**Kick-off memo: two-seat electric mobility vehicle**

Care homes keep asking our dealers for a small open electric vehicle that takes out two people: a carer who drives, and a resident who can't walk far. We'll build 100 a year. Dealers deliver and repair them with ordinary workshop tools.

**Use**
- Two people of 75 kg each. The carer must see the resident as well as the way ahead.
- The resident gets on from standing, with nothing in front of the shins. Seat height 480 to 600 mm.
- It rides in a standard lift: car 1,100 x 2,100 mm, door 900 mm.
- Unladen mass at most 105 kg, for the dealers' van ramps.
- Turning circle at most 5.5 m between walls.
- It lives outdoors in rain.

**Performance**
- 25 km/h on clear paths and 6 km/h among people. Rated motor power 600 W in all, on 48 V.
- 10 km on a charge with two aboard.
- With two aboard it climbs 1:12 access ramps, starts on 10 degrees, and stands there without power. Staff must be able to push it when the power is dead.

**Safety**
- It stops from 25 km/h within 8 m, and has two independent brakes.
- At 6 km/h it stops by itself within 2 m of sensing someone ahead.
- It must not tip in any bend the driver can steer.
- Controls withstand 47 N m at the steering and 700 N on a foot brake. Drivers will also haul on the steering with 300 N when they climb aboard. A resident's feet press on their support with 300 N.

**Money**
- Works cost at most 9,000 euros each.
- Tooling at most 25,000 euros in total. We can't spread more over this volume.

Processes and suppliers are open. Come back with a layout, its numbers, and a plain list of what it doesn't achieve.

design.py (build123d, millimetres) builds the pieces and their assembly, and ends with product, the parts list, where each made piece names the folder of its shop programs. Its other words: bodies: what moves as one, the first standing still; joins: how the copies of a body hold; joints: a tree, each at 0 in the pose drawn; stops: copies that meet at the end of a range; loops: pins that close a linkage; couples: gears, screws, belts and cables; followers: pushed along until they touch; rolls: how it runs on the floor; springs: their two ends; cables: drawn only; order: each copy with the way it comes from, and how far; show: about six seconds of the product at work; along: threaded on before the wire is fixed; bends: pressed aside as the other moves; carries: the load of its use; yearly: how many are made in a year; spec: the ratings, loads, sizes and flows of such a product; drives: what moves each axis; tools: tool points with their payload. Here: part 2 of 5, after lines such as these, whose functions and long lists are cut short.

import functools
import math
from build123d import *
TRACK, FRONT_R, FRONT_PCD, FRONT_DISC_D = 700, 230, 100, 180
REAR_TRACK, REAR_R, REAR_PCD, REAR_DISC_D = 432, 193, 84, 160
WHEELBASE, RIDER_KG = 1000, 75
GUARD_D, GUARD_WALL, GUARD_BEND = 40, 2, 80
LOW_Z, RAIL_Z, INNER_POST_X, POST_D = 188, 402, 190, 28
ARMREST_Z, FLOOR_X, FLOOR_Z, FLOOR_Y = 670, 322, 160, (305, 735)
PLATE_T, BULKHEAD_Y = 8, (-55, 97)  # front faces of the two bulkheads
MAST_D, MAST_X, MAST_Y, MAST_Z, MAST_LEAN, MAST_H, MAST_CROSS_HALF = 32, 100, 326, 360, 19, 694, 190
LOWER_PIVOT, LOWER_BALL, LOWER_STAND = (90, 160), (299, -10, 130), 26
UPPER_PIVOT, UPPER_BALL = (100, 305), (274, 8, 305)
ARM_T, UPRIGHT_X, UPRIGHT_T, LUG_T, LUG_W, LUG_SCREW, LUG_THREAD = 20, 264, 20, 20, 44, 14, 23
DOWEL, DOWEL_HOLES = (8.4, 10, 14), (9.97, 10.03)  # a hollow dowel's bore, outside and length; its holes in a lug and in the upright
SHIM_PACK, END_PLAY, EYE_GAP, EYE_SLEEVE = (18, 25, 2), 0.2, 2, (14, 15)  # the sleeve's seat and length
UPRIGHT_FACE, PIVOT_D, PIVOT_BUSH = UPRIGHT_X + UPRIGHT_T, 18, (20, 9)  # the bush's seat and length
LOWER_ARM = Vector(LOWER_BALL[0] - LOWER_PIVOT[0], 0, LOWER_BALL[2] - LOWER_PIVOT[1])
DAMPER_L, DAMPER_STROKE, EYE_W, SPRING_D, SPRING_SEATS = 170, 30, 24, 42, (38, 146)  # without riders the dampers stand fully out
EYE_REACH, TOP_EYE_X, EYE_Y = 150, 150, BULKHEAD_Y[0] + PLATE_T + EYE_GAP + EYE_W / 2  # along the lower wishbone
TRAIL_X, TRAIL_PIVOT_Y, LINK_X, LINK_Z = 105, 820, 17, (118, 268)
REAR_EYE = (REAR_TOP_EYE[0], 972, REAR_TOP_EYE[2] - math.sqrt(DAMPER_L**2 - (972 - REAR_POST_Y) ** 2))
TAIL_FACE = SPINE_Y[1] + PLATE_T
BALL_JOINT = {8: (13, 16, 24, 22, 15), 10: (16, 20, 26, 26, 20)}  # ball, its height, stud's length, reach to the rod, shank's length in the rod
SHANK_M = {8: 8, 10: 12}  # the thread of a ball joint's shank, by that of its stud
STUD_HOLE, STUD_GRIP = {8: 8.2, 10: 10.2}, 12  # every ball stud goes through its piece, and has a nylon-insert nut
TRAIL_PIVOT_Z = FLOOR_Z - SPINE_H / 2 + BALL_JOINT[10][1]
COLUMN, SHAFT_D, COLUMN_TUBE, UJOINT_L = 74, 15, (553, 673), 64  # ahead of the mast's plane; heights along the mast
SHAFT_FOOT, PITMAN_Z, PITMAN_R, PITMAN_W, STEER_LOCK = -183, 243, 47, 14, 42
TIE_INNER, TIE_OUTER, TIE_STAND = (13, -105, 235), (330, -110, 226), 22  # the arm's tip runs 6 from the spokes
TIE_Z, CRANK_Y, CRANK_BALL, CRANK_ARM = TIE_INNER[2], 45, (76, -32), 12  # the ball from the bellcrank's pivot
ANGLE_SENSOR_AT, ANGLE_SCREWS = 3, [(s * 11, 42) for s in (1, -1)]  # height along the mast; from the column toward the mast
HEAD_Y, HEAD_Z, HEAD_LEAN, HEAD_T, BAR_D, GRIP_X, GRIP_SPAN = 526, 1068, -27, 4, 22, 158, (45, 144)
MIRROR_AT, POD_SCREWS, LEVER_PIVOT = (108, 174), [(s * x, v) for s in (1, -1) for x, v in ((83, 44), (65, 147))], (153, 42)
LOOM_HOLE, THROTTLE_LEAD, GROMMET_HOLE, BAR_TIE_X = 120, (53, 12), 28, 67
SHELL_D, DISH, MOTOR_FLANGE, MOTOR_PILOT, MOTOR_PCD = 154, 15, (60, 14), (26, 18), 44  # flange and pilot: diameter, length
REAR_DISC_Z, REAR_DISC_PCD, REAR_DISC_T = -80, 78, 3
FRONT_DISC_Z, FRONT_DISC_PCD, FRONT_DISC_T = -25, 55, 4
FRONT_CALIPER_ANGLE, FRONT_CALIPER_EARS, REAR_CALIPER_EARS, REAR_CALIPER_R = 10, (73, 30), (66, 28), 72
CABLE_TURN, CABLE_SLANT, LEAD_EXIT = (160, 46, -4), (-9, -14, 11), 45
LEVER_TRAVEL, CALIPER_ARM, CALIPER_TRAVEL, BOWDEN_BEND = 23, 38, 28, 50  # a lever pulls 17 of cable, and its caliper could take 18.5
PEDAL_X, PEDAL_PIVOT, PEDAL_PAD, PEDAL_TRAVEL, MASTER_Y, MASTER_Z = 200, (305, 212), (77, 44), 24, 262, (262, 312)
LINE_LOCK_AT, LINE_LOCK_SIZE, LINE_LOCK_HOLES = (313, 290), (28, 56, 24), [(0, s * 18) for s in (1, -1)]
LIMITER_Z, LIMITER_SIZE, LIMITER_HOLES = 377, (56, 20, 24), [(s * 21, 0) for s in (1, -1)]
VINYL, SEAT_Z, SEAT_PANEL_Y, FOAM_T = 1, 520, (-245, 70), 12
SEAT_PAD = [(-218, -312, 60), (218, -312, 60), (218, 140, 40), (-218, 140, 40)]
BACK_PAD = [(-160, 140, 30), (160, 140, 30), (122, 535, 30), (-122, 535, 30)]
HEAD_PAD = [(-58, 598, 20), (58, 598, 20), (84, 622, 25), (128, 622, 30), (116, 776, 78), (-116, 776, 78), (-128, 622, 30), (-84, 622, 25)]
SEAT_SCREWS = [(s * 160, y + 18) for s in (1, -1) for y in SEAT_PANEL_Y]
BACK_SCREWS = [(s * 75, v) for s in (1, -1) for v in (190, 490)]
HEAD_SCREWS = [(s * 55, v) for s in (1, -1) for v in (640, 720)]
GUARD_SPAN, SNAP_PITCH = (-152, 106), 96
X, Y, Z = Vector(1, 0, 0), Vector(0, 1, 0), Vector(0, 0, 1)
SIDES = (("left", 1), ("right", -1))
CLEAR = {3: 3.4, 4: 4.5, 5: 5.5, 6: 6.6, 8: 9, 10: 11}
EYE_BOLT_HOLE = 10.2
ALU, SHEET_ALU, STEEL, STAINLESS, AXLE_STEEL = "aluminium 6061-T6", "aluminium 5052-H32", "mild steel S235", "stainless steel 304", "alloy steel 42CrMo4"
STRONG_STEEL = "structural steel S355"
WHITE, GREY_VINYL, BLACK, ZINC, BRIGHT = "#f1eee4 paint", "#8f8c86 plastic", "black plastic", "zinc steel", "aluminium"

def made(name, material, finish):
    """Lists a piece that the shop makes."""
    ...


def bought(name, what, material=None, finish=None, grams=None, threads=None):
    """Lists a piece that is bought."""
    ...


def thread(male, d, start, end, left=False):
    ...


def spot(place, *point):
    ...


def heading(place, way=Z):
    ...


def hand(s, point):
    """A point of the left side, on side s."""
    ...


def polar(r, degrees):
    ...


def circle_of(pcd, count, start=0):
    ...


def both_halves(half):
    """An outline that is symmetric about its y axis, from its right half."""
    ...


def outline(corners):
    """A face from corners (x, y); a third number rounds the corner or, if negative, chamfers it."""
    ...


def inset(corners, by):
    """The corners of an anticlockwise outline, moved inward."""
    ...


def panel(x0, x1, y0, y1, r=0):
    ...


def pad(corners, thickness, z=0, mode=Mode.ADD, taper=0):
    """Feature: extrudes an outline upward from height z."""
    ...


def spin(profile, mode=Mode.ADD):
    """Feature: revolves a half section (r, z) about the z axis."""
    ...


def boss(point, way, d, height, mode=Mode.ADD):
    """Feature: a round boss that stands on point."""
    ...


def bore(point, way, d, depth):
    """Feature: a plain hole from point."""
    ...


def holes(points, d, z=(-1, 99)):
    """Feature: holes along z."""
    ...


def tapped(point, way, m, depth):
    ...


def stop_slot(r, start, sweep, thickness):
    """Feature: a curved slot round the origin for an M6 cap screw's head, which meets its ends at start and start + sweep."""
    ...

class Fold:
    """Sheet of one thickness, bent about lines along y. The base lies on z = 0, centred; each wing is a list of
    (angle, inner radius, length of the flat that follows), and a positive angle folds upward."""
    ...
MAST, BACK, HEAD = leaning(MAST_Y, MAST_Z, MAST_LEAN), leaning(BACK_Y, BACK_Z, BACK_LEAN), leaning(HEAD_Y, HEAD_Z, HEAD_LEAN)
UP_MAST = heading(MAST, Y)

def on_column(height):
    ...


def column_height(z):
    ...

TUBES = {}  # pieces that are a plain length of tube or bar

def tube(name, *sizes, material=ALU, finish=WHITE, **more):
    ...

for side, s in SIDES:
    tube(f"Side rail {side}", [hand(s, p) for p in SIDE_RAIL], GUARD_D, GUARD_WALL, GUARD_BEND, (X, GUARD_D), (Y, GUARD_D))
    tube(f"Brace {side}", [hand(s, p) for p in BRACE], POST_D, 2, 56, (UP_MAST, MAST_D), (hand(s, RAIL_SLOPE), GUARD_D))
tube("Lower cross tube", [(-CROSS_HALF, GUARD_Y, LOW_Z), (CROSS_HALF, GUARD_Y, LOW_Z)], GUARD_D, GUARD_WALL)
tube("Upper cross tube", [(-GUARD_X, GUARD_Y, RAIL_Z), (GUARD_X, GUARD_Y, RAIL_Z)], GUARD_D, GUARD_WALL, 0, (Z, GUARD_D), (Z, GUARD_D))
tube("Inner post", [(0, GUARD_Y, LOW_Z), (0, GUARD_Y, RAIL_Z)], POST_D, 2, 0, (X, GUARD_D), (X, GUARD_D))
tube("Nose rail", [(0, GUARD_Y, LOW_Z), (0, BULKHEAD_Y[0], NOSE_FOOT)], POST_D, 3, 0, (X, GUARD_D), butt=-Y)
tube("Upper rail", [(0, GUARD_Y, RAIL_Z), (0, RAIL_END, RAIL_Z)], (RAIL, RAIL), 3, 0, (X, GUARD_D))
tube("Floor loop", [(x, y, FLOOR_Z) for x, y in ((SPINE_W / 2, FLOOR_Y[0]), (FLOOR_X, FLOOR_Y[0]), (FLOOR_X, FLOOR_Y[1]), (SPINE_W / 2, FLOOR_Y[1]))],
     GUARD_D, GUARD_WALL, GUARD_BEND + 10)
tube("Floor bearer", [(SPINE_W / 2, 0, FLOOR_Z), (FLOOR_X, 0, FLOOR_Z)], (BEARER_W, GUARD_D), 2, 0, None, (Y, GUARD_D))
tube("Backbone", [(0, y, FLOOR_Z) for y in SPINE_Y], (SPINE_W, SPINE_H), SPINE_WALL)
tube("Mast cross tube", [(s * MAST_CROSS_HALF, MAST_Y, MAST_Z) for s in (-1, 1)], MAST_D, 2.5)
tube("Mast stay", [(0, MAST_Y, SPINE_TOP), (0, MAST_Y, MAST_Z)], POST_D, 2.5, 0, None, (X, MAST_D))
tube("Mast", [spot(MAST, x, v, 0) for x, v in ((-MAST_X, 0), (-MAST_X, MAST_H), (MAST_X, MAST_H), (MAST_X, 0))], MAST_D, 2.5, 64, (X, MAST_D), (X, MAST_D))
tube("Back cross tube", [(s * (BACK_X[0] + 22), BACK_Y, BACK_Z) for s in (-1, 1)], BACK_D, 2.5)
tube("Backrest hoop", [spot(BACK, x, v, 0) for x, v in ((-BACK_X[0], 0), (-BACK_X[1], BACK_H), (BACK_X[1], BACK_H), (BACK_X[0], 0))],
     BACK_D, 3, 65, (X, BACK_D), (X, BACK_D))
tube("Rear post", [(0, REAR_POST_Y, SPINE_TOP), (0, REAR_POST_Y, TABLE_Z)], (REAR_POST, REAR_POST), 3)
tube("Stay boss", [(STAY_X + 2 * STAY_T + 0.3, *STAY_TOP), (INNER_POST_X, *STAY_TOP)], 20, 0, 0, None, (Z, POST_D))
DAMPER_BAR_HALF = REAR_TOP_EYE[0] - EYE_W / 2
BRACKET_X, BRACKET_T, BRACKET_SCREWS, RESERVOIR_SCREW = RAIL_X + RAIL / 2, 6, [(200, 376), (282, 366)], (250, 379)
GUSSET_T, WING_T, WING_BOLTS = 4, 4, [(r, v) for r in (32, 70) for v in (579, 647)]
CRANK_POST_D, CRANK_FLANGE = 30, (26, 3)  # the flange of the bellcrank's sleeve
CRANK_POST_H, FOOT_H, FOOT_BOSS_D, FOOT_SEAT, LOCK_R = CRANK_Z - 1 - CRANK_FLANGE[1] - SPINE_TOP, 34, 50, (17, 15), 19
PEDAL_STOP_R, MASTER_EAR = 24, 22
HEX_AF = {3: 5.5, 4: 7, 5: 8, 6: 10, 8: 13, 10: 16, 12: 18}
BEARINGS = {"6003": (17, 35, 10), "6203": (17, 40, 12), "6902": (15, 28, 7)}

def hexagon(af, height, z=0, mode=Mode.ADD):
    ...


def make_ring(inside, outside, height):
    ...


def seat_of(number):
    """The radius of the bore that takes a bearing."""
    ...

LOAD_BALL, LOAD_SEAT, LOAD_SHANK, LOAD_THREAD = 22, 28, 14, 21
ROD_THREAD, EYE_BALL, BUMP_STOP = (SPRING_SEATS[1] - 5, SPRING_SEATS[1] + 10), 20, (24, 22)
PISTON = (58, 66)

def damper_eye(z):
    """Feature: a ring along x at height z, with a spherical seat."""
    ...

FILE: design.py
def make_damper_body():
    seat, top = SPRING_SEATS[0], PISTON[1]
    with BuildPart() as part:
        spin([(0, 11), (6, 11), (6, 17), (13, 22), (13, seat - 4), (SPRING_D / 2 + 1, seat - 4), (SPRING_D / 2 + 1, seat), (13, seat), (13, top + 30, -1),
              (5.04, top + 30), (5.04, top), (10, top), (10, PISTON[0] - DAMPER_STROKE), (0, PISTON[0] - DAMPER_STROKE)])
        damper_eye(0)
    return part.part


def make_damper_rod():
    with BuildPart() as part:
        spin([(0, PISTON[0]), (9.96, PISTON[0]), (9.96, PISTON[1]), (5, PISTON[1]), (5, ROD_THREAD[1], -0.7), (0, ROD_THREAD[1])])
    return part.part


def make_damper_head():
    seat = SPRING_SEATS[1]
    with BuildPart() as part:
        spin([(0, seat - 5), (13, seat - 5, -1), (13, seat), (SPRING_D / 2 + 1, seat),
              (SPRING_D / 2 + 1, seat + 3), (8, seat + 7), (8, ROD_THREAD[1]), (6, DAMPER_L - 11), (0, DAMPER_L - 11)])
        damper_eye(DAMPER_L)
        holes([(0, 0)], 10, (ROD_THREAD[0], ROD_THREAD[1] + 1))
    return part.part


def make_spring(wire):
    return make_ring(SPRING_D - 2 * wire, SPRING_D, SPRING_SEATS[1] - SPRING_SEATS[0])


made("Lower wishbone", ALU, "#77705f anodised aluminium")
made("Upper wishbone", ALU, "#77705f anodised aluminium")
WISHBONE_HOLES = [(0, -5), (0, 55)]  # for the fixture
ARM_INSET = 1 + SHIM_PACK[2] + END_PLAY / 2  # a bush's flange, the shims and half the play
ARM_Y = (BULKHEAD_Y[0] + PLATE_T + ARM_INSET, BULKHEAD_Y[1] - ARM_INSET)
PIVOT_THREADS = [((0, ARM_Y[0], 0), Y, 10, 20), ((0, ARM_Y[1], 0), -Y, 10, 20)]
UPPER_NOSE = UPPER_BALL[0] - UPPER_PIVOT[0] - BALL_JOINT[10][3]
UPPER_THREADS = [*PIVOT_THREADS, ((UPPER_NOSE, UPPER_BALL[1], 0), -X, SHANK_M[10], 23)]
LOWER_THREADS = [*PIVOT_THREADS, ((EYE_REACH, EYE_Y + EYE_W / 2, 0), Y, 10, 20)]
CHEEK_T, LOWER_NOSE = 12, (LOWER_ARM.length, LOWER_BALL[1])
CHEEK_Y = EYE_Y - EYE_W / 2 - EYE_GAP - CHEEK_T
EYE_WINDOW = panel(EYE_REACH - 36, EYE_REACH + 18, CHEEK_Y + CHEEK_T, EYE_Y + EYE_W / 2, 7)


def make_lower_wishbone():
    """Its origin is on the pivot's axis. The damper's eye lies in a window, and its bolt clamps it through a sleeve that slides in the front cheek."""
    x, y = LOWER_NOSE
    with BuildPart() as part:
        pad([(-12, ARM_Y[0], 3), (EYE_REACH - 70, ARM_Y[0], 20), (EYE_REACH - 42, CHEEK_Y, 20), (EYE_REACH + 20, CHEEK_Y, 15),
             (x + 50, y + 3, 22), (16, ARM_Y[1], 10), (-12, ARM_Y[1], 3)], ARM_T, -ARM_T / 2)
        pad([(14, ARM_Y[0] + 18, 8), (EYE_REACH - 55, ARM_Y[0] + 18, 8), (EYE_REACH - 55, 36, 8), (14, ARM_Y[1] - 20, 8)], ARM_T, -ARM_T / 2, Mode.SUBTRACT)
        pad(EYE_WINDOW, ARM_T, -ARM_T / 2, Mode.SUBTRACT)
        holes([LOWER_NOSE], LOAD_SEAT, (-ARM_T, ARM_T))
        holes(WISHBONE_HOLES, CLEAR[6], (-ARM_T, ARM_T))
        bore((EYE_REACH, CHEEK_Y, 0), Y, EYE_SLEEVE[0], CHEEK_T)
        for hole in LOWER_THREADS:
            tapped(*hole)
    return part.part


def make_upper_wishbone():
    """Its origin is on the pivot's axis. Its front leg passes behind the damper."""
    y = UPPER_BALL[1]
    with BuildPart() as part:
        pad([(-12, ARM_Y[0], 3), (14, ARM_Y[0], 3), (14, y - 13, 10), (UPPER_NOSE, y - 13, 3), (UPPER_NOSE, y + 13, 3),
             (16, ARM_Y[1], 10), (-12, ARM_Y[1], 3)], ARM_T, -ARM_T / 2)
        pad([(14, y + 5, 8), (UPPER_NOSE - 26, y + 5, 8), (14, ARM_Y[1] - 20, 8)], ARM_T, -ARM_T / 2, Mode.SUBTRACT)
        holes(WISHBONE_HOLES, CLEAR[6], (-ARM_T, ARM_T))
        for hole in UPPER_THREADS:
            tapped(*hole)
    return part.part


# Each lug stands on the upright's outer face: the reach to its ball, the hole for the stud, and its middle's y and z
LUGS = {"Kingpin lug": (LOWER_BALL[0] - UPRIGHT_FACE, LOAD_SHANK, LOWER_BALL[1], LOWER_BALL[2] + LOWER_STAND + LUG_T / 2),
        "Steering lug": (TIE_OUTER[0] - UPRIGHT_FACE, STUD_HOLE[8], TIE_OUTER[1], TIE_OUTER[2] - TIE_STAND - LUG_T / 2)}
for name in (*LUGS, "Upright"):
    made(name, ALU, "black anodised aluminium")


def lug_corners(name, stock=0):
    reach = LUGS[name][0]
    side = [(stock, LUG_W / 2), (-30, LUG_W / 2, 4), *[(-38, 11, 6), (-reach - 12, 11, 6)] * (reach > 30)]
    return [*side, *((x, -y, *r) for x, y, *r in reversed(side))]


def make_lug(name):
    """A hollow dowel round each of its two screws carries the shear."""
    reach, d, _, _ = LUGS[name]
    with BuildPart() as part:
        pad(lug_corners(name), LUG_T, -LUG_T / 2)
        holes([(-reach, 0)], d, (-LUG_T, LUG_T))
        for s in (1, -1):
            tapped((0, s * LUG_SCREW, 0), -X, 8, LUG_THREAD)
            bore((0, s * LUG_SCREW, 0), -X, DOWEL_HOLES[0], DOWEL[2] / 2)
    return part.part


FRONT_EARS = [polar(math.hypot(*FRONT_CALIPER_EARS), FRONT_CALIPER_ANGLE + s * math.degrees(math.atan2(*FRONT_CALIPER_EARS[::-1]))) for s in (-1, 1)]
LUG_SCREWS = [(y + s * LUG_SCREW, z - FRONT_R) for _, _, y, z in LUGS.values() for s in (1, -1)]
UPRIGHT_TOP = UPPER_BALL[2] - BALL_JOINT[10][1] - FRONT_R
UPPER_STUD = ((UPPER_BALL[1], UPRIGHT_TOP, UPRIGHT_T / 2), -Y, STUD_HOLE[10])
NUT_WINDOW = panel(UPPER_BALL[1] - 22, UPPER_BALL[1] + 22, 17, UPRIGHT_TOP - STUD_GRIP, 6)
SPINDLE_D, UPRIGHT_HOLES = 17, [(-70, -33), (-10, -38)]  # for the fixture
ARM_RELIEF = 5  # under the steering arm, which passes over the damper's spring seat at full lock


def make_upright():
    """Its origin is on the spindle. The upper ball's stud stands on its milled top, and has its nut in the window."""
    (foot, low), (tip, arm) = ((y, z - FRONT_R) for _, _, y, z in LUGS.values())
    (y0, z0), (y1, _), half = *FRONT_EARS, LUG_T / 2
    with BuildPart() as part:
        pad([(foot - 24, low - half, 8), (foot + 24, low - half, 8), (28, z0 - 16, 15), (y0 + 12, z0 - 12, 10), (y1 + 12, UPRIGHT_TOP, 16),
             (UPPER_BALL[1] - 33, UPRIGHT_TOP, 10), (-28, arm + half + 2, 12),
             (tip - 24, arm + half, 6), (tip - 24, arm - half, 6), (tip + 24, arm - half, 8),
             (tip + 32, arm - half + ARM_RELIEF, 8), (foot - 24, arm - half + ARM_RELIEF, 8)], UPRIGHT_T)
        pad(NUT_WINDOW, UPRIGHT_T, mode=Mode.SUBTRACT)
        holes([(0, 0)], SPINDLE_D)
        holes(LUG_SCREWS, DOWEL_HOLES[1])
        holes(FRONT_EARS, CLEAR[8])
        holes(UPRIGHT_HOLES, CLEAR[6])
        bore(*UPPER_STUD, STUD_GRIP)
    return part.part


made("Trailing arm", ALU, "#8d8f90 anodised aluminium")
LINK_Y = TAIL_FACE + BALL_JOINT[8][1]
TRAILING_NOSE = (TRAIL_PIVOT_Y + BALL_JOINT[10][3] - WHEELBASE, TRAIL_PIVOT_Z - REAR_R)
TRAILING_THREAD, TRAILING_HOLE = ((*TRAILING_NOSE, ARM_T / 2), X, SHANK_M[10], 23), (TRAILING_NOSE[0] + 40, TRAILING_NOSE[1] + 4)  # the hole is for the fixture
LINK_STUDS = [((TAIL_FACE - WHEELBASE, z - REAR_R, ARM_T / 2), -X, STUD_HOLE[8]) for z in LINK_Z]
REAR_EARS = [(REAR_CALIPER_EARS[0], s * REAR_CALIPER_EARS[1]) for s in (1, -1)]


def make_trailing_arm():
    """Its origin is on the axle. The motor's flange is bolted to its outer face, and each lateral link's stud goes through a milled horn."""
    (nose, nose_z), (tail, low, _), (_, high, _) = TRAILING_NOSE, *(hole[0] for hole in LINK_STUDS)
    eye, horn, waist = (REAR_EYE[1] - WHEELBASE, REAR_EYE[2] - REAR_R), tail - STUD_GRIP, 13 - nose_z
    ear = [(tail, 52, 6), (78, 38, 8), (78, 18, 4), (52, 16, 6)]
    with BuildPart() as part:
        pad([(nose, -waist, 3), (horn, -waist, 6), (horn, low - 12, 2), (tail, low - 12, 2), *((y, -z, r) for y, z, r in ear), *ear[::-1],
             (tail, high + 12, 2), (horn, high + 12, 2), (horn, waist, 6), (-4, waist, 8), (eye[0] + 16, eye[1] + 17, 12),
             (eye[0] - 14, eye[1] + 17, 12), (-55, 22, 30), (nose, nose_z + 13, 3)], ARM_T)
        pad([(nose + 46, nose_z + 3, 6), (-38, nose_z + 3, 8), (-42, 8, 8)], ARM_T, mode=Mode.SUBTRACT)
        holes([(0, 0)], MOTOR_PILOT[0] + 0.3)
        holes(circle_of(MOTOR_PCD, 4, 45), CLEAR[8])
        holes([eye], 10)
        holes([*REAR_EARS, TRAILING_HOLE], CLEAR[6])
        tapped(*TRAILING_THREAD)
        for hole in LINK_STUDS:
            bore(*hole, STUD_GRIP)
    return part.part


PITMAN_ROOT = on_column(column_height(PITMAN_Z))
DRAG_BALLS = (Vector(*CRANK_BALL, TIE_Z) + Y * CRANK_Y, PITMAN_ROOT + (PITMAN_R, 0, STUD_GRIP / 2 + BALL_JOINT[8][1]))
ROD_AF, ROD_THREAD_DEPTH = 14, 19
RODS = {"Lateral link": TRAIL_X - LINK_X, "Tie rod": math.dist(TIE_INNER, TIE_OUTER), "Drag link": (DRAG_BALLS[1] - DRAG_BALLS[0]).length}  # ball to ball
for name in RODS:
    made(name, ALU, "black anodised aluminium")


def make_rod(name):
    """A turnbuckle of hexagon bar, tapped left-hand at z = 0 and right-hand at its other end: turning it in place sets its length by 6 either way."""
    length = RODS[name] - 2 * BALL_JOINT[8][3]
    with BuildPart() as part:
        hexagon(ROD_AF, length)
        tapped((0, 0, 0), Z, 8, ROD_THREAD_DEPTH)
        tapped((0, 0, length), -Z, 8, ROD_THREAD_DEPTH)
    return part.part


# ======== Wheels, drawn about z, which points outward from the wheel's middle plane

FRONT_WHEEL, REAR_WHEEL = "cast six-spoke wheel 12 x 3.00 with tubeless tyre 110/70-12", "pressed wheel 8 x 2.50 with tyre 3.50-8"
bought("Front rim", FRONT_WHEEL, "aluminium", WHITE, 2500)
bought("Front tyre", FRONT_WHEEL, "rubber", "black rubber", 3100)
bought("Rear rim", REAR_WHEEL, "steel", WHITE, 1500)
bought("Rear tyre", REAR_WHEEL, "rubber", "black rubber", 2100)
FRONT_RIM, REAR_RIM, SPOKE_TURN = (152, 39), (102, 31), 5  # bead seat's radius, half width between the flanges
WHEEL_FACE = -2
TREAD = [(0.5, 16), (0.35, 30), (0.05, 64), (0.15, 46)]  # a group of grooves: where each starts, as a share of the half width, and how far it sweeps round


def rim_barrel(seat, half, wall):
    side = [(seat - 12, 10), (seat, 18), (seat, half), (seat + 14, half), (seat + 14, half + 6, 2), (seat + 7, half + 6, 2),
            (seat - wall, half, 3), (seat - wall - 2, 21, 3), (seat - 12 - wall, 12, 3)]
    spin([*side[::-1], *((r, -z, *rest) for r, z, *rest in side)])


def make_front_rim():
    with BuildPart() as part:
        spin([(30.2, WHEEL_FACE), (137, WHEEL_FACE), (137, 12), (112, 7, 20), (72, 7), (67, 14, 2), (62, 14, 2), (60, 10), (30.2, 10)])
        for k in range(6):
            turn = SPOKE_TURN + 60 * k
            add(Rot(0, 0, turn) * Solid.extrude(Pos(0, 0, -5) * outline([(66, -26, 10), (118, -52, 13), (132, 0, 90),
                (118, 52, 13), (66, 26, 10), (73, 0, 40)]), (0, 0, 25)), mode=Mode.SUBTRACT)
            add(Rot(0, 0, turn + 30) * Solid.extrude(Plane.YZ.offset(64) * outline([(-7, 5), (7, 5), (3, 13, 2), (-3, 13, 2)]), (73, 0, 0)))
        rim_barrel(*FRONT_RIM, 5)
        holes(circle_of(FRONT_PCD, 4, SPOKE_TURN), CLEAR[8], (-20, 20))
        boss((*polar(136, SPOKE_TURN + 120), 8), (*polar(-1, SPOKE_TURN + 120), 0.5), 7, 24)  # valve
    return part.part


def make_rear_rim():
    with BuildPart() as part:
        spin([(27.2, DISH), (80, DISH), (88, 8), (89, 12), (81, DISH + 3), (27.2, DISH + 3)])
        rim_barrel(*REAR_RIM, 3)
        holes(circle_of(REAR_PCD, 4, 45), CLEAR[8], (0, 30))
        holes(circle_of(132, 2, 90), 20, (0, 30))
        boss((*polar(92, 80), 17), (*polar(-1, 80), 0.6), 7, 20)  # valve
    return part.part


def make_tyre(rim, radius, width, drop, groups, rings=()):
    """A hollow carcass with groups of swept grooves that alternate from side to side. drop: from crown to shoulder; rings: where grooves run all round."""
    (seat, half), w = rim, width / 2
    whole = lambda side: [*side, *((r, -z, *rest) for r, z, *rest in reversed(side))]
    crown_r = (w**2 + drop**2) / (2 * drop)
    tread = lambda z: radius - crown_r + math.sqrt(crown_r**2 - z**2)
    wall = [(radius - drop, w), (seat + 25, w - 1), (seat + 14, half), (seat, half)]
    crown = [Edge.make_three_point_arc((radius, 0), (tread(w / 2), s * w / 2), (radius - drop, s * w)) for s in (1, -1)]
    section = Face(Wire([*crown, *Wire.make_polygon(whole(wall), close=False).edges()]))
    cutters = []
    for s in (1, -1):
        floor = [(tread(z) - 3, s * z) for z in (0, w / 2, w)]
        band = Face(Wire([Edge.make_three_point_arc(*floor), *Wire.make_polygon([floor[2], (radius + 5, s * w), (radius + 5, 0), floor[0]], close=False).edges()]))
        skin = Rot(0, 0, -20) * Solid.revolve(Plane.XZ * band, 40, Axis.Z)
        for n, (start, sweep_length) in enumerate(TREAD):
            line = Edge.make_three_point_arc((-sweep_length / 2, s * start * w), (0.12 * sweep_length, s * (0.6 * start + 0.37) * w), (sweep_length / 2, s * 0.93 * w))
            other = Pos(-3.5, s * 1.5) * line
            slash = Face(Wire([line, other, *(Edge.make_line(line @ u, other @ u) for u in (0, 1))]))
            groove = Solid.extrude(Plane.YZ.offset(seat) * slash, (radius, 0, 0)) & skin
            cutters.append(Rot(0, 0, 360 / groups * (n / len(TREAD) + (s < 0) / 2) - math.degrees(sweep_length / 2 / (radius - drop))) * groove)
    with BuildPart() as part:
        revolve(Plane.XZ * section, Axis.Z, clean=False)
        spin(whole([(seat, half - 8), (seat + 26, w - 8), (radius - drop - 2, w - 8), (radius - 22, 0.6 * w), (radius - 12, w / 4)]), Mode.SUBTRACT)
        for z in rings:
            spin(panel(tread(z) - 4.5, radius + 1, z - 1.5, z + 1.5), Mode.SUBTRACT)
        add([Rot(0, 0, 360 * k / groups) * cutter for k in range(groups) for cutter in cutters], mode=Mode.SUBTRACT)
    return part.part


made("Front hub", ALU, "#8b867c anodised aluminium")
made("Spindle", AXLE_STEEL, ZINC)
HUB_Z, HUB_FLANGE, DISC_THREAD, SPINDLE_THREAD = (FRONT_DISC_Z + FRONT_DISC_T, 32), (WHEEL_FACE - 12, WHEEL_FACE), 11, 18
UPRIGHT_Z, SPINDLE_HEAD = (UPRIGHT_X - TRACK / 2, UPRIGHT_FACE - TRACK / 2), (24, 8)  # the head's hexagon: across flats, height


def make_front_hub():
    (z0, z1), seat, inner = HUB_Z, seat_of("6003"), seat_of("6203")  # the inner bearing takes more of a bend's load
    with BuildPart() as part:
        spin([(inner, z0, -0.5), (36, z0, -0.5), (36, HUB_FLANGE[0]), (61, HUB_FLANGE[0], -0.5), (61, HUB_FLANGE[1], -0.5), (30, HUB_FLANGE[1]),
              (30, z1, -1), (seat, z1, -0.5), (seat, z1 - 13), (14.5, z1 - 13), (14.5, z0 + 12), (inner, z0 + 12)])
        holes(circle_of(FRONT_PCD, 4, SPOKE_TURN), 8, (-20, 20))
        for x, y in circle_of(FRONT_DISC_PCD, 6):
            tapped((x, y, z0), Z, 5, DISC_THREAD)
    return part.part


def make_spindle():
    """It is 0.03 tight in the upright. A spanner holds its hexagon while the wheel's nut is tightened."""
    (af, head), (z0, face), z1, r, seat = SPINDLE_HEAD, UPRIGHT_Z, HUB_Z[1] - 1, SPINDLE_D / 2 - 0.01, SPINDLE_D / 2 + 0.015
    with BuildPart() as part:
        spin([(0, z0), (seat, z0), (seat, face - 1), (r, face), (r, z1, -0.5), (5, z1), (5, z1 + SPINDLE_THREAD, -1), (0, z1 + SPINDLE_THREAD)])
        hexagon(af, head, z0 - head)
    return part.part


# Turned sleeves: bore, outside, length; then a flange's diameter and thickness
SLEEVES = {"Spindle spacer": (17.2, 22, HUB_Z[0] - UPRIGHT_Z[1], 30, 5), "Bearing spacer": (17.2, 22, HUB_Z[1] - HUB_Z[0] - 25),
           "Pivot sleeve": (10.2, PIVOT_D - 0.02, 12.5), "Crank sleeve": (10.2, PIVOT_D - 0.02, 33, *CRANK_FLANGE),
           "Damper spacer": (10.2, 24, DAMPER_BAR_HALF - TRAIL_X - ARM_T / 2), "Column sleeve": (15.25, 20, 47),
           "Eye sleeve": (EYE_BOLT_HOLE, EYE_SLEEVE[0] - 0.05, EYE_SLEEVE[1])}
for name in SLEEVES:
    made(name, *(("steel C45", ZINC) if name == "Eye sleeve" else (STAINLESS, "stainless steel")))
made("Spindle collar", STAINLESS, "stainless steel")


def make_sleeve(name):
    inside, outside, length, *flange = SLEEVES[name]
    foot = [(flange[0] / 2, 0, -0.3), (flange[0] / 2, flange[1]), (outside / 2, flange[1])] if flange else [(outside / 2, 0, -0.3)]
    with BuildPart() as part:
        spin([(inside / 2, 0), *foot, (outside / 2, length, -0.3), (inside / 2, length)])
    return part.part


def make_spindle_collar():
    with BuildPart() as part:
        spin([(8.6, 0), (11, 0, -0.3), (11, 6, -0.5), (5.1, 6), (5.1, 3), (8.6, 3)])
    return part.part


made("Front disc", "stainless steel 420", "stainless steel")
made("Rear disc", "stainless steel 420", "stainless steel")


def make_disc(d, t, pcd):
    with BuildPart() as part:
        spin(panel(pcd / 2 - 8, d / 2, 0, t))
        holes(circle_of(pcd, 6), CLEAR[5])
        holes(circle_of((pcd + d) / 2 - 18, 6, 30), max((d - pcd) / 2 - 38, 12))
        holes(circle_of(d - 16, 12) + circle_of(d - 32, 12, 6), 5)
    return part.part


# ======== Geared hub motor

# 12 N m rated up to 240 rpm, and field weakening from there to 344 rpm; 45 N m at 30 A. With two riders the pair holds 4% all day,
# and starts on 10 degrees; the drives cut the current back when a winding's thermistor reads 110 C
# Each holding brake gives 49 N m at its wheel, where 10 degrees with two riders ask 40. Its release rod, pulled up, frees the wheel for pushing
MOTOR = ("geared brushless hub motor for one-sided mounting, 48 V 300 W, steel planetary gears 7:1, sealed, with disc mount, Hall sensors, thermistor, "
         "keyed socket, and a spring-applied holding brake of 7 N m on the rotor with a latching hand release and its switch")
ARM_Z = (TRAIL_X - ARM_T / 2 - REAR_TRACK / 2, TRAIL_X + ARM_T / 2 - REAR_TRACK / 2)
SHELL_Z, NOSE_Z, MOTOR_THREAD, SOCKET_Z = -60, 31, 12, ARM_Z[1] - MOTOR_PILOT[1]
fine = lambda male, d, z0, z1, pitch=1: [{"male": male, "d": d, "pitch": pitch, "from": [0, 0, z0], "to": [0, 0, z1]}]
tapped_at = lambda points, m, z, depth: [thread(False, m, (*p, z), (*p, z + depth)) for p in points]
bought("Motor axle", MOTOR, "steel", ZINC, 2900, tapped_at(circle_of(MOTOR_PCD, 4, 45), 8, ARM_Z[1], MOTOR_THREAD) + fine(False, 16, SOCKET_Z, SOCKET_Z + 10))
bought("Motor shell", MOTOR, "aluminium", "#8b867c anodised aluminium", 2300,
       tapped_at(circle_of(REAR_PCD, 4, 45), 8, DISH, -MOTOR_THREAD) + tapped_at(circle_of(REAR_DISC_PCD, 6), 5, REAR_DISC_Z + REAR_DISC_T, DISC_THREAD))
RELEASE_AT, RELEASE_L, RELEASE_LIFT = (0, 10, ARM_Z[1] + MOTOR_FLANGE[1] / 2), 20, 8  # the plunger's foot, length and stroke
bought("Release plunger", MOTOR, "steel", ZINC, 8, tapped_at([(0, 0)], 5, RELEASE_L, -10))
bought("Release rod", "pull rod 6 x 95 with an M5 end and a ball knob 20, for a brake's hand release", "steel", "#e0b018 plastic", 28, [thread(True, 5, (0, 0, 0), (0, 0, -8))])
bought("Motor plug", "keyed circular plug M16, IP67, 3 poles of 30 A and 8 for signals", "PA6", BLACK, 25, fine(True, 16, 0, -8))
bought("Battery plug", "keyed circular plug M22, IP67, 2 poles of 50 A and 3 of 5 A", "PA6", BLACK, 35, fine(True, 22, 0, -8))
LEAD_PLUGS = {"Motor plug": (16, 22, 30), "Battery plug": (22, 28, 22)}  # thread, body's diameter and length
made("Hub plate", STAINLESS, "stainless steel")


def make_motor_axle():
    """The fixed half: flange, axle, stator, planet carrier and brake."""
    (flange, thick), pilot, face = MOTOR_FLANGE, MOTOR_PILOT[0] / 2, ARM_Z[1]
    with BuildPart() as part:
        spin([(8, SOCKET_Z), (pilot, SOCKET_Z, -1), (pilot, face), (flange / 2, face), (flange / 2, face + thick, -1), (15, face + thick),
              (15, SHELL_Z + 6), (64, SHELL_Z + 6), (64, 0), (8.5, 0), (8.5, NOSE_Z - 1.8), (11, NOSE_Z - 1.8), (11, NOSE_Z + 2),
              (5, NOSE_Z + 2), (5, NOSE_Z + 15, -1), (0, NOSE_Z + 15), (0, SOCKET_Z + 10), (8, SOCKET_Z + 10)])
        hexagon(HEX_AF[10], 9, NOSE_Z + 2)
        holes(circle_of(MOTOR_PCD, 4, 45), 8, (face, face + MOTOR_THREAD))
        bore(RELEASE_AT, Y, 10, 4 + RELEASE_LIFT)
        bore(RELEASE_AT, Y, 8.1, RELEASE_L + 1)
    return part.part


def make_release_plunger():
    with BuildPart() as part:
        spin([(0, 0), (4.9, 0), (4.9, 4), (4, 4), (4, RELEASE_L), (2.5, RELEASE_L), (2.5, RELEASE_L - 10), (0, RELEASE_L - 10)])
    return part.part


def make_release_rod():
    with BuildPart() as part:
        spin([(0, -8), (2.5, -8, -0.5), (2.5, 0), (3, 0), (3, 100), (0, 100)])
        with Locations((0, 0, 105)):
            Sphere(10)
    return part.part


def make_motor_shell():
    """The turning half, with blind holes for the wheel and the disc."""
    z0, r = REAR_DISC_Z + REAR_DISC_T, SHELL_D / 2
    with BuildPart() as part:
        spin([(15.05, z0), (46, z0, -0.5), (46, SHELL_Z), (r, SHELL_Z, 3), (r, DISH, 3), (27, DISH), (27, NOSE_Z, -1), (16, NOSE_Z), (16, NOSE_Z - 2),
              (8.55, NOSE_Z - 2), (8.55, 0.2), (66, 0.2), (66, SHELL_Z + 5.8), (15.05, SHELL_Z + 5.8)])
        holes(circle_of(REAR_PCD, 4, 45), 8, (DISH - MOTOR_THREAD, DISH))
        holes(circle_of(REAR_DISC_PCD, 6), 5, (z0, z0 + DISC_THREAD))
    return part.part


def make_lead_plug(name):
    m, d, length = LEAD_PLUGS[name]
    with BuildPart() as part:
        spin([(0, -8), (m / 2, -8, -0.5), (m / 2, 0), (d / 2, 0), (d / 2, length / 2), (d / 2 - 3, length, 2), (0, length)])
    return part.part


def make_hub_plate():
    with BuildPart() as part:
        pad([corner for k in range(4) for corner in ((*polar(REAR_PCD / 2 + 18, 45 + 90 * k), 10), (*polar(37, 90 + 90 * k), 25))], 3)
        holes([(0, 0)], 54.4)
        holes(circle_of(REAR_PCD, 4, 45), CLEAR[8])
    return part.part


# ======== Brakes

REAR_CALIPER = "long-pull cable disc brake caliper for a 160 disc, ball ramp with return spring, an arm that can be clocked and two cable stops"
MASTER = "brake master cylinder, bore 12.7, stroke 19, with return spring and stop-lamp switch"
LEVER = "bar-end brake lever, long pull 17 mm, with cut-out switch, parking lock, return spring and expanding clamp for a 22 bar"
bought("Front caliper", "hydraulic disc brake caliper, two pistons 25, with pads, for a 180 disc", "aluminium", "black paint", 520,
       [thread(False, 8, (FRONT_CALIPER_EARS[0], s * FRONT_CALIPER_EARS[1], UPRIGHT_Z[1]),
               (FRONT_CALIPER_EARS[0], s * FRONT_CALIPER_EARS[1], UPRIGHT_Z[1] + 13)) for s in (1, -1)])
bought("Rear caliper", REAR_CALIPER, "aluminium", "black paint", 260, [thread(False, 6, (*p, ARM_Z[1]), (*p, ARM_Z[1] + 13)) for p in REAR_EARS])
bought("Caliper arm", REAR_CALIPER, "steel", ZINC, 40)
bought("Master cylinder", MASTER, "aluminium", "black paint", 180, [thread(False, 6, (MASTER_EAR, z - MASTER_Z[0], 0), (MASTER_EAR, z - MASTER_Z[0], 14))
    for z in MASTER_Z])
bought("Master piston", MASTER, "steel", ZINC, 30)
bought("Pressure limiter", "brake pressure limiting valve, set to 40 bar, one inlet and two outlets M10 x 1", "aluminium", "black paint", 80, tapped_at(LIMITER_HOLES, 5, 0, 10))
# Parked, the line lock holds the front brakes on, whose tyres carry the passenger: the toe turns its lever, then presses the pedal
LINE_LOCK = "hydraulic parking brake lock, check valve with a detented lever and a spring accumulator, 100 bar, ports M10 x 1"
bought("Line lock", LINE_LOCK, "aluminium", "black paint", 150, tapped_at(LINE_LOCK_HOLES, 5, 0, 10))
bought("Line lock lever", LINE_LOCK, "steel", ZINC, 20)
bought("Reservoir", "brake fluid reservoir 40 ml with bracket", "HDPE", "#e6e4c8 plastic", 50, [thread(False, 5, (-46, 0, -42), (-31, 0, -42))])
bought("Reservoir cap", "brake fluid reservoir 40 ml with bracket", "PP", BLACK, 10)
bought("Lever mount", LEVER, "aluminium", "black paint", 45)
bought("Brake lever", LEVER, "aluminium", "black paint", 45)
made("Brake pedal", STRONG_STEEL, ZINC)
made("Pedal pad", STEEL, ZINC)
made("Reservoir bracket", STEEL, ZINC)
HOSE_UNION = 98


def make_front_caliper():
    r, ear = FRONT_CALIPER_EARS
    with BuildPart() as part:
        pad([(63, -ear - 10, 8), (87, -ear - 10, 8), (107, -22, 10), (107, 22, 10), (87, ear + 10, 8), (63, ear + 10, 8)], FRONT_DISC_Z + 18 - UPRIGHT_Z[1], UPRIGHT_Z[1])
        spin(panel(0, FRONT_DISC_D / 2 + 2, FRONT_DISC_Z - 0.3, FRONT_DISC_Z + FRONT_DISC_T + 0.3), Mode.SUBTRACT)
        holes([(r, ear), (r, -ear)], 8, (UPRIGHT_Z[1], UPRIGHT_Z[1] + 13))
        boss((HOSE_UNION, 0, UPRIGHT_Z[1]), -Z, 10, 12)  # hose union
    return part.part


CABLE_Z, CABLE_STOP = ARM_Z[0] - 9.5, (26, 34)  # the cable runs inboard of the trailing arm; its stop's front and back, behind the axle

def make_rear_caliper():
    """Its spindle's housing reaches through the trailing arm's fork, and has a cable stop for a left and one for a right wheel."""
    (front, back), low = CABLE_STOP, ARM_Z[0] - 5.5
    horn = [(REAR_CALIPER_R, 8), (52, 16, 10), (back + 2, CALIPER_ARM + 6, 2), (front, CALIPER_ARM + 6, 2), (front, CALIPER_ARM - 6, 2)]
    with BuildPart() as part:
        pad([(56, -38, 8), (82, -38, 8), (96, -18, 8), (96, 18, 8), (82, 38, 8), (56, 38, 8)], 35, ARM_Z[1])
        spin(panel(0, REAR_DISC_D / 2 + 2, REAR_DISC_Z - 0.3, REAR_DISC_Z + REAR_DISC_T + 0.3), Mode.SUBTRACT)
        holes(REAR_EARS, 6, (ARM_Z[1], ARM_Z[1] + 13))
        boss((REAR_CALIPER_R, 0, low), Z, 22, ARM_Z[1] - low)
        pad([*horn, (40, 0, 10), *((x, -y, *r) for x, y, *r in reversed(horn))], 5, low)
        for s in (1, -1):
            pad(panel(front, back, s * CALIPER_ARM - 6, s * CALIPER_ARM + 6, 2), low - CABLE_Z + 5.5, CABLE_Z - 5.5)
            bore((front, s * CALIPER_ARM, CABLE_Z), X, 5.5, back - front)
        holes([(REAR_CALIPER_R, 0)], 12.1, (low, ARM_Z[1] + 10))
        holes([(REAR_CALIPER_R, 0)], 18.2, (ARM_Z[1] + 9.9, ARM_Z[1] + 14.1))
    return part.part


def make_caliper_arm():
    low = CABLE_Z - 2.5 - ARM_Z[1]
    with BuildPart() as part:
        spin([(0, low), (6, low), (6, 10), (9, 10), (9, 14), (0, 14)])
        pad([(-9, -9, 7), (CALIPER_ARM + 4, -4, 3), (CALIPER_ARM + 4, 4, 3), (-9, 9, 7)], 5, low)
    return part.part


def make_line_lock():
    w, length, h = LINE_LOCK_SIZE
    with BuildPart() as part:
        pad(panel(-w / 2, w / 2, -length / 2, length / 2, 4), h)
        boss((0, length / 2, h / 2), Y, 20, 18)  # the accumulator
        holes(LINE_LOCK_HOLES, 5, (0, 10))
        bore((w / 2, 0, h / 2), -X, 8.1, 8)
        bore((w / 2 - 8, 0, h / 2), -X, 12.2, 4.2)
    return part.part


def make_line_lock_lever():
    with BuildPart() as part:
        spin([(0, -12.1), (6, -12.1), (6, -8.1), (4, -8.1), (4, 1), (0, 1)])
        pad([(-8, -8, 7), (42, -6, 5), (42, 6, 5), (-8, 8, 7)], 8, 1)
    return part.part


# The pedal's tail meets the piston's round end at this place. It slopes by half the travel, so that it lies square in mid-stroke
TAIL_AT, TAIL_SLOPE = (MASTER_Y - PEDAL_PIVOT[0], 8), math.radians(PEDAL_TRAVEL / 2)
PISTON_TIP = PEDAL_PIVOT[1] + TAIL_AT[1] + 4 / math.cos(TAIL_SLOPE) - 4 - MASTER_Z[0]


def make_master_cylinder():
    """Drawn in the side view, from its lower screw's height; its ears lie on z = 0."""
    with BuildPart() as part:
        boss((0, -14, 6), Y, 22, 80)
        for z in MASTER_Z:
            pad(panel(6, MASTER_EAR + 8, z - MASTER_Z[0] - 8, z - MASTER_Z[0] + 8, 4), 14)
        holes([(MASTER_EAR, z - MASTER_Z[0]) for z in MASTER_Z], 6)
        bore((0, -14, 6), Y, 8.1, 6)
        bore((0, -8, 6), Y, 12.7, 50)
    return part.part


def make_master_piston():
    with BuildPart() as part:
        boss((0, PISTON_TIP + 4, 6), Y, 8, -PISTON_TIP - 8)
        boss((0, -7, 6), Y, 12.6, 30)
        with Locations((0, PISTON_TIP + 4, 6)):
            Sphere(4)
    return part.part


def make_brake_pedal():
    """Its origin is its pivot. The curved slot ends its travel both ways."""
    (y, z), tail = PEDAL_PAD, lambda x, r: (x, TAIL_AT[1] + (x - TAIL_AT[0]) * math.tan(TAIL_SLOPE), r)
    with BuildPart() as part:
        pad([(-57, -7, 4), (8, -15, 14), (y - 28, z - 22, 20), (y + 15, z - 8), (y + 15, z), (y - 26, z, 20), (20, 36, 20), (-22, 36, 8),
             tail(-22, 6), tail(-57, 3)], PLATE_T)
        holes([(0, 0)], 10.03)
        stop_slot(PEDAL_STOP_R, 90, PEDAL_TRAVEL, PLATE_T)
    return part.part


def make_pedal_pad():
    with BuildPart() as part:
        pad(panel(-30, 30, -22, 22, 6), 4)
        holes([(x, y) for x in (-18, 18) for y in (-10, 10)], 8)
    return part.part


RESERVOIR_AT = (BRACKET_X + BRACKET_T + 3 + 46, RESERVOIR_SCREW[0], RESERVOIR_SCREW[1] + 42)


def make_reservoir_bracket():
    with BuildPart() as part:
        pad([(189, 368, 5), (296, 354, 5), (298, 374, 5), (254, 412, 8), (189, 384, 5)], 3)
        holes([*BRACKET_SCREWS, RESERVOIR_SCREW], CLEAR[5])
    return part.part


def make_reservoir():
    with BuildPart() as part:
        spin([(0, -48), (5, -48), (5, -38), (21, -38, 6), (21, -4), (0, -4)])
        boss((-46, 0, -42), X, 12, 44)
        bore((-46, 0, -42), X, 5, 15)
    return part.part


def make_reservoir_cap():
    with BuildPart() as part:
        spin([(0, -4), (21, -4), (21, -16), (25, -16), (25, 0, 2), (0, 0)])
        holes(circle_of(52, 12), 4, (-20, 1))
    return part.part


def make_lever_mount():
    """Drawn in the side view of the grip: x runs forward, y up from the bar's end."""
    v, n = LEVER_PIVOT[0] - GRIP_SPAN[1], LEVER_PIVOT[1]
    with BuildPart() as part:
        pad([(-14, 0), (14, 0), (n + 8, v - 8, 4), (n + 8, v + 8, 6), (-14, v + 10, 8)], 22, -11)
        pad(panel(15, n + 12, -10, 30), 10.4, -5.2, Mode.SUBTRACT)
        pad(panel(-6, n, 2, 30), 10.4, -5.2, Mode.SUBTRACT)
        boss((n, v, -6), Z, 5, 12)
        boss((0, 0, 0), -Y, BAR_D - 4, 25)  # expands in the bar
        bore((0, 3, 0), -Y, 5.5, 30)
        boss((14, v, 11), Z, 7, 3)  # parking lock
    return part.part


def make_brake_lever():
    """Its tail draws the cable up out of the bar."""
    tail = -LEVER_PIVOT[1] - 4
    with BuildPart() as part:
        pad([(tail, 4, 3), (tail, -4, 3), (-7, -7, 5), (5, -14, 10), (14, -50, 60), (26, -110), (35, -110), (24, -50, 60), (17, 7, 14), (-7, 8, 5)], 10, -5)
        with Locations((30.5, -109, 0)):
            Sphere(7)
        holes([(0, 0)], 5.1, (-6, 6))
    return part.part


# ======== Steering

made("Bellcrank", STEEL, ZINC)
made("Crank hub", STEEL, ZINC)
tube("Pitman arm", [PITMAN_ROOT, PITMAN_ROOT + (PITMAN_R + 12, 0, 0)], (PITMAN_W, STUD_GRIP), 0, 0, (UP_MAST, SHAFT_D), material=STEEL, finish=ZINC)
made("Lock cam", STEEL, ZINC)
made("Lower shaft", STRONG_STEEL, ZINC)
made("Upper shaft", "steel C45", "steel")
made("Column tube", STAINLESS, "chrome")
made("Column spacer", STAINLESS, "stainless steel")
made("Column wing", STAINLESS, "#d6dad2 paint")
made("Shaft flange", STEEL, ZINC)
made("Head flange", ALU, WHITE)
made("Head boss", ALU, WHITE)
made("Head plate", ALU, WHITE)
tube("Handlebar", [spot(HEAD, x, v, 0) for x, v in ((-GRIP_X, GRIP_SPAN[1]), (-GRIP_X, 0), (GRIP_X, 0), (GRIP_X, GRIP_SPAN[1]))], BAR_D, 2, 44)
bought("Universal joint", "universal joint, bores 15, with rubber boot", "steel", "black rubber", 170)
bought("Spring pin", "spring pin 5 x 28, ISO 8752", "spring steel", "blackened steel", 3)
ANGLE_SENSOR = "hollow-shaft Hall angle sensor, 5 V, ratiometric, 10 to 90% of its supply over 120 degrees, IP67, with clamp for a 15 shaft"
bought("Angle sensor", ANGLE_SENSOR, "PA6", BLACK, 35)
bought("Angle rotor", ANGLE_SENSOR, "PA6", BLACK, 15)
ANGLE_SENSOR_H, ANGLE_FOOT = 14, 4
bought("Cable port", "rubber sleeve for cables to 5 in a 7 hole, 13 long", "rubber", "black rubber", 0.5)
bought("Brake cable port", "rubber sleeve for cables to 5 in a 7 hole, 18 long", "rubber", "black rubber", 0.7)
bought("Grip", "rubber grip for a 22 bar, 99 long", "rubber", "black rubber", 50)
THROTTLE = "twist throttle with clamp for a 22 bar, Hall sensor 5 V, return spring"
bought("Throttle housing", THROTTLE, "PA6", BLACK, 40)
bought("Throttle grip", THROTTLE, "rubber", "black rubber", 60)
UJOINT = (COLUMN_TUBE[0] - UJOINT_L, COLUMN_TUBE[0])
UJOINT_PINS = (UJOINT[0] + 9, UJOINT[1] - 14)
HEAD_AT = (spot(HEAD, 0, 0, HEAD_T / 2) - on_column(0)).dot(heading(HEAD)) / UP_MAST.dot(heading(HEAD))  # where the column meets the plate
HEAD_MITRE = 90 - MAST_LEAN + HEAD_LEAN
# The yoke is a welded box: the head flange meets the handlebar along its whole width, and the boss ties it to the head plate
FLANGE_AT, SHAFT_FLANGE_T, HEAD_FLANGE_T, FLANGE_HALF = COLUMN_TUBE[1] + SLEEVES["Column sleeve"][2], 8, 12, 42
FLANGE_BOLTS, FLANGE_WELD = [(x, y) for x in (-33, 33) for y in (-11, 11)], 2.5
BOSS_FOOT, BOSS_W, BOSS_AHEAD = FLANGE_AT + SHAFT_FLANGE_T + HEAD_FLANGE_T, 50, 5
BOSS_L = HEAD_AT - BOSS_FOOT + BOSS_AHEAD * math.tan(math.radians(HEAD_MITRE))  # along its middle
BAR_BEHIND = (on_column(0) - HEAD.position).dot(heading(MAST)) - BAR_D / 2  # from the column to the handlebar's face
COLUMN_D, COLUMN_BORE = 34, 26
CRANK_HUB = (28, 19.6)  # diameter and height; with the plate and two flanges, 0.4 shorter than the sleeve
PORT_FROM, PORT_DRILL = 8, 30  # along a cable's hole, from its inner end
CABLE_EXITS = [(spot(HEAD, *hand(s, CABLE_TURN)) + out * PORT_FROM, out) for _, s in SIDES for out in [heading(HEAD, hand(s, CABLE_SLANT)).normalized()]]
CABLE_EXITS += [(spot(HEAD, s * LEAD_EXIT, 0, 0), heading(HEAD, (0, 1, -2)).normalized()) for _, s in SIDES]


def make_handlebar():
    bar = TUBES["Handlebar"]
    with BuildPart() as part:
        bar.build()
        for point, out in CABLE_EXITS:
            bore(bar.own(point), heading(bar.place.inverse(), out), 7, PORT_DRILL)
    return part.part


def make_bellcrank():
    (x, y), tie_x, tie_y = CRANK_BALL, TIE_INNER[0], TIE_INNER[1] - CRANK_Y
    with BuildPart() as part:
        pad([(-22, 26, 18), (-CRANK_ARM, tie_y + 40, 20), (-26, tie_y + 8, 8), (-26, tie_y - 11, 8), (26, tie_y - 11, 8), (26, tie_y + 8, 8),
             (CRANK_ARM, tie_y + 40, 20), (CRANK_ARM + 4, -28, 10), (x + 7, y - 14, 8), (x + 15, y + 6, 8), (14, 20, 18)], PLATE_T)
        holes([(0, 0)], PIVOT_BUSH[0])
        holes([(tie_x, tie_y), (-tie_x, tie_y), CRANK_BALL], STUD_HOLE[8])
    return part.part


def make_crank_hub():
    return make_ring(PIVOT_BUSH[0], *CRANK_HUB)


def make_angle_sensor():
    with BuildPart() as part:
        pad(both_halves([(18, 0), (18, 50, 5)]), ANGLE_FOOT)
        boss((0, 0, 0), Z, 44, ANGLE_SENSOR_H)
        holes([(0, 0)], 22.1)
        holes([(0, 0)], 30.2, (4.9, 9.1))
        holes(ANGLE_SCREWS, CLEAR[4])
    return part.part


def make_angle_rotor():
    """Drawn tightened on the shaft."""
    r, top = SHAFT_D / 2 - 0.02, ANGLE_SENSOR_H + 1
    with BuildPart() as part:
        spin([(r, 0), (11, 0), (11, 5), (15, 5), (15, 9), (11, 9), (11, top), (13, top), (13, top + 8, 1), (r, top + 8)])
        boss((-9, 11, top + 4), X, 6, 18)  # the collar's screw
    return part.part


def make_lock_cam():
    """The ends of its slot meet a screw's head at full lock."""
    with BuildPart() as part:
        spin(panel(SHAFT_D / 2 + 0.15, LOCK_R + 11, 0, 4))
        stop_slot(LOCK_R, -90 - STEER_LOCK, 2 * STEER_LOCK, 4)
    return part.part


def make_pitman_arm():
    with BuildPart() as part:
        TUBES["Pitman arm"].build()
        TUBES["Pitman arm"].cross_hole(PITMAN_ROOT + (PITMAN_R, 0, 0), Z, STUD_HOLE[8])
    return part.part


# Shafts: from, to and cross pins, as heights along the mast; then the diameter
SHAFTS = {"Lower shaft": (SHAFT_FOOT, UJOINT[0] + 18, UJOINT_PINS[:1], SHAFT_D),
          "Upper shaft": (UJOINT[1] - 23, FLANGE_AT + SHAFT_FLANGE_T - FLANGE_WELD, UJOINT_PINS[1:], SHAFT_D - 0.02)}  # it slides through its bearings


def make_shaft(name):
    start, end, pins, d = SHAFTS[name]
    with BuildPart() as part:
        boss((0, 0, 0), Z, d, end - start)
        for z in pins:
            bore((-SHAFT_D, 0, z - start), X, 5, 2 * SHAFT_D)
    return part.part


def make_universal_joint():
    folds = [(r, z + k * 6) for k in range(4) for r, z in ((14, 19), (18, 22))]
    with BuildPart() as part:
        spin([(7.52, 0), (14, 0, -1), *folds, (14, 43), (14, UJOINT_L - 5), (8.9, UJOINT_L - 3), (8.9, UJOINT_L),
              (7.52, UJOINT_L), (7.52, UJOINT_L - 24), (0, UJOINT_L - 24), (0, 19), (7.52, 19)])
        for z in UJOINT_PINS:
            bore((-20, 0, z - UJOINT[0]), X, 5, 40)
    return part.part


def make_column_tube(stock=0):
    """stock: what is left a side in the bearings' seats until the wings are welded on."""
    length, seat, lead = COLUMN_TUBE[1] - COLUMN_TUBE[0], seat_of("6902") - stock, -0.3 - stock
    with BuildPart() as part:
        spin([(seat, 0, lead), (COLUMN_D / 2, 0, -0.5), (COLUMN_D / 2, length, -0.5), (seat, length, lead),
              (seat, length - 7), (COLUMN_BORE / 2, length - 7), (COLUMN_BORE / 2, 7), (seat, 7)])
    return part.part


def make_column_spacer():
    """It stands between the inner rings of the column's bearings."""
    return make_ring(16, 18, COLUMN_TUBE[1] - COLUMN_TUBE[0] - 2 * BEARINGS["6902"][2])


def make_column_wing():
    with BuildPart() as part:
        pad([(COLUMN_D / 2, 567), (81, 567, 4), (81, 659, 4), (COLUMN_D / 2, 659)], WING_T)
        holes(WING_BOLTS, CLEAR[6])
    return part.part


def make_shaft_flange():
    """It is welded to the upper shaft from both sides: in the chamfer, which is then dressed flush, and over the shaft's sunk end."""
    with BuildPart() as part:
        pad(panel(-FLANGE_HALF, FLANGE_HALF, -19, 19, 8), SHAFT_FLANGE_T)
        holes([(0, 0)], SHAFT_D + 0.03)
        chamfer(part.faces().sort_by(Axis.Z)[-1].inner_wires()[0].edges(), FLANGE_WELD)
        holes(FLANGE_BOLTS, CLEAR[6])
    return part.part


def make_head_flange():
    with BuildPart() as part:
        pad(both_halves([(BOSS_W / 2 + 4, -BOSS_W / 2 - BOSS_AHEAD - 4, 4), (FLANGE_HALF, -19, 8), (FLANGE_HALF, BAR_BEHIND)]), HEAD_FLANGE_T)
        holes(FLANGE_BOLTS, 6)
    return part.part


def make_head_boss():
    half = BOSS_W / 2
    with BuildPart() as part:
        pad(panel(-half, half, -half, half), BOSS_L + BOSS_W)
        split(bisect_by=Plane((0, 0, BOSS_L), z_dir=(0, -math.sin(math.radians(HEAD_MITRE)), -math.cos(math.radians(HEAD_MITRE)))))
    return part.part


def make_head_plate():
    (x, v), foot = MIRROR_AT, BAR_D / 2
    notch = [(BAR_TIE_X - 4, foot), (BAR_TIE_X - 4, foot + 4), (BAR_TIE_X + 4, foot + 4), (BAR_TIE_X + 4, foot)]
    with BuildPart() as part:
        pad(both_halves([*notch, (104, foot), (100, v - 24, 15), (x + 17, v - 4, 9), (x + 8, v + 13, 9), (72, v + 13, 15), (42, v - 8, 15)]), HEAD_T)
        for s in (1, -1):
            pad([(s * 36, 28, 4), (s * 68, 28, 4), (s * 40, 112, 3)], HEAD_T, mode=Mode.SUBTRACT)
        holes([(0, LOOM_HOLE)], GROMMET_HOLE)
        holes([(x, v), (-x, v)], CLEAR[8])
        holes(POD_SCREWS, 4)
        holes([(s * 82, v) for s in (1, -1) for v in (60, 135)], 4)
    return part.part


def make_grip():
    tight, length = 0.97 * BAR_D / 2, GRIP_SPAN[1] - GRIP_SPAN[0]
    with BuildPart() as part:
        spin([(tight, 0), (17, 0, 2), (17, 6), (15, 9), (16.5, 55), (15, length, 1), (tight, length)])
    return part.part


def make_throttle_housing():
    with BuildPart() as part:
        spin([(BAR_D / 2, 0), (20, 0, 2), (20, 16, 2), (14.1, 16), (14.1, 13.1), (16.1, 13.1), (16.1, 9.9), (BAR_D / 2, 9.9)])
    return part.part


def make_throttle_grip():
    top = GRIP_SPAN[1] - GRIP_SPAN[0] - 0.5
    with BuildPart() as part:
        spin([(BAR_D / 2 + 0.1, 10), (16, 10), (16, 13), (14, 13), (14, 17), (16, 18), (16.5, 55), (15, top, 1), (BAR_D / 2 + 0.1, top)])
    return part.part


# ======== Seat and pads: a board, foam and a vinyl cover with a welt

PADS = {"Seat": (SEAT_PAD, 12, SEAT_SCREWS), "Backrest": (BACK_PAD, 9, BACK_SCREWS), "Headrest": (HEAD_PAD, 9, HEAD_SCREWS)}  # outline, board, screws
FOAM_EDGE, WELT_D, CLOTH, TEE_NUT_D = 10, 4, 1.5, 6.5
for name, grams in zip(PADS, (25, 20, 12)):
    made(f"{name} board", "plywood", "walnut")
    made(f"{name} foam", "foam", "#d9cf9a foam")
    made(f"{name} cover", "leather", GREY_VINYL)  # vinyl leathercloth
    bought(f"{name} welt", "vinyl welt cord 4, cut to length", "leather", "#9a9791 plastic", grams)


def make_pad_board(name):
    corners, board, screws = PADS[name]
    with BuildPart() as part:
        pad(inset(corners, VINYL), board)
        holes(screws, TEE_NUT_D)
    return part.part


def make_pad_foam(name):
    with BuildPart() as part:
        pad(inset(PADS[name][0], VINYL), FOAM_T)
        fillet(part.edges().group_by(Axis.Z)[-1], FOAM_EDGE)
    return part.part


def pad_form(name, under, below=0):
    """The pad's solid, smaller all round by under."""
    corners, board, _ = PADS[name]
    with BuildPart(mode=Mode.PRIVATE) as part:
        pad(inset(corners, under), board + FOAM_T + VINYL - under + below, -below)
        fillet(part.edges().group_by(Axis.Z)[-1], FOAM_EDGE + VINYL - under)
    return part.part


def make_pad_cover(name):
    with BuildPart() as part:
        add(pad_form(name, 0))
        add(pad_form(name, VINYL, 1), mode=Mode.SUBTRACT)
    return part.part


def make_welt(name):
    with BuildPart() as part:
        pad(inset(PADS[name][0], 1 - WELT_D), WELT_D)
        fillet(part.edges().filter_by(Plane.XY), WELT_D / 2 - 0.3)
        pad(PADS[name][0], WELT_D, mode=Mode.SUBTRACT)
    return part.part


for name in ("Side guard", "Apron", "Headrest band", "Backrest flap"):
    made(name, "leather", GREY_VINYL)  # vinyl leathercloth
bought("Snap", "press stud 12, cap with its stud", "brass", BLACK, 1.5)
bought("Snap socket", "stick-on socket for a press stud 12", "brass", BLACK, 0.7)
GUARD_SWEEP, FLAP_ANGLE, FLAP_BEND, SNAP_ALONG, SNAP_GAP = 55, 50, 15, 12, 2
GUARD_DROP = ARMREST_Z - SEAT_Z - GUARD_SWEEP
FLAP_SLANT = (GUARD_D / 2 * (1 + polar(1, FLAP_ANGLE)[0]) - (FLAP_BEND + CLOTH) * (1 - polar(1, FLAP_ANGLE)[0]) - SNAP_GAP) / polar(1, FLAP_ANGLE)[1]
SIDE_GUARD = Fold(CLOTH, GUARD_SPAN[1] - GUARD_SPAN[0], GUARD_DROP, [(180 + FLAP_ANGLE, GUARD_D / 2, FLAP_SLANT), (-FLAP_ANGLE, FLAP_BEND, 26)],
                  [(-90, GUARD_SWEEP, 22)], corner=14)
SNAPS = [SIDE_GUARD.flat(1, 1) * Pos(SNAP_ALONG, k * SNAP_PITCH, 0) for k in (-1, 0, 1)]
APRON_LEAN, APRON_BEND, APRON_DROP = 25, 6, 185
APRON_SLANT = (SEAT_Z - CLOTH - RAIL_Z - APRON_BEND - (GUARD_D / 2 - APRON_BEND) * polar(1, APRON_LEAN)[1]) / polar(1, APRON_LEAN)[0]
APRON = Fold(CLOTH, 306, APRON_DROP, [(APRON_LEAN, GUARD_D / 2, APRON_SLANT), (90 - APRON_LEAN, APRON_BEND, 30)], corner=16)
BINDING_W, BINDING_T = 9, 1
bought("Apron binding", f"vinyl binding tape {BINDING_W}, cut to length", "leather", "#9a9791 plastic", 8)
GUARD_BINDING_W = 7
bought("Guard binding", f"vinyl binding tape {GUARD_BINDING_W}, cut to length", "leather", "#9a9791 plastic", 8)
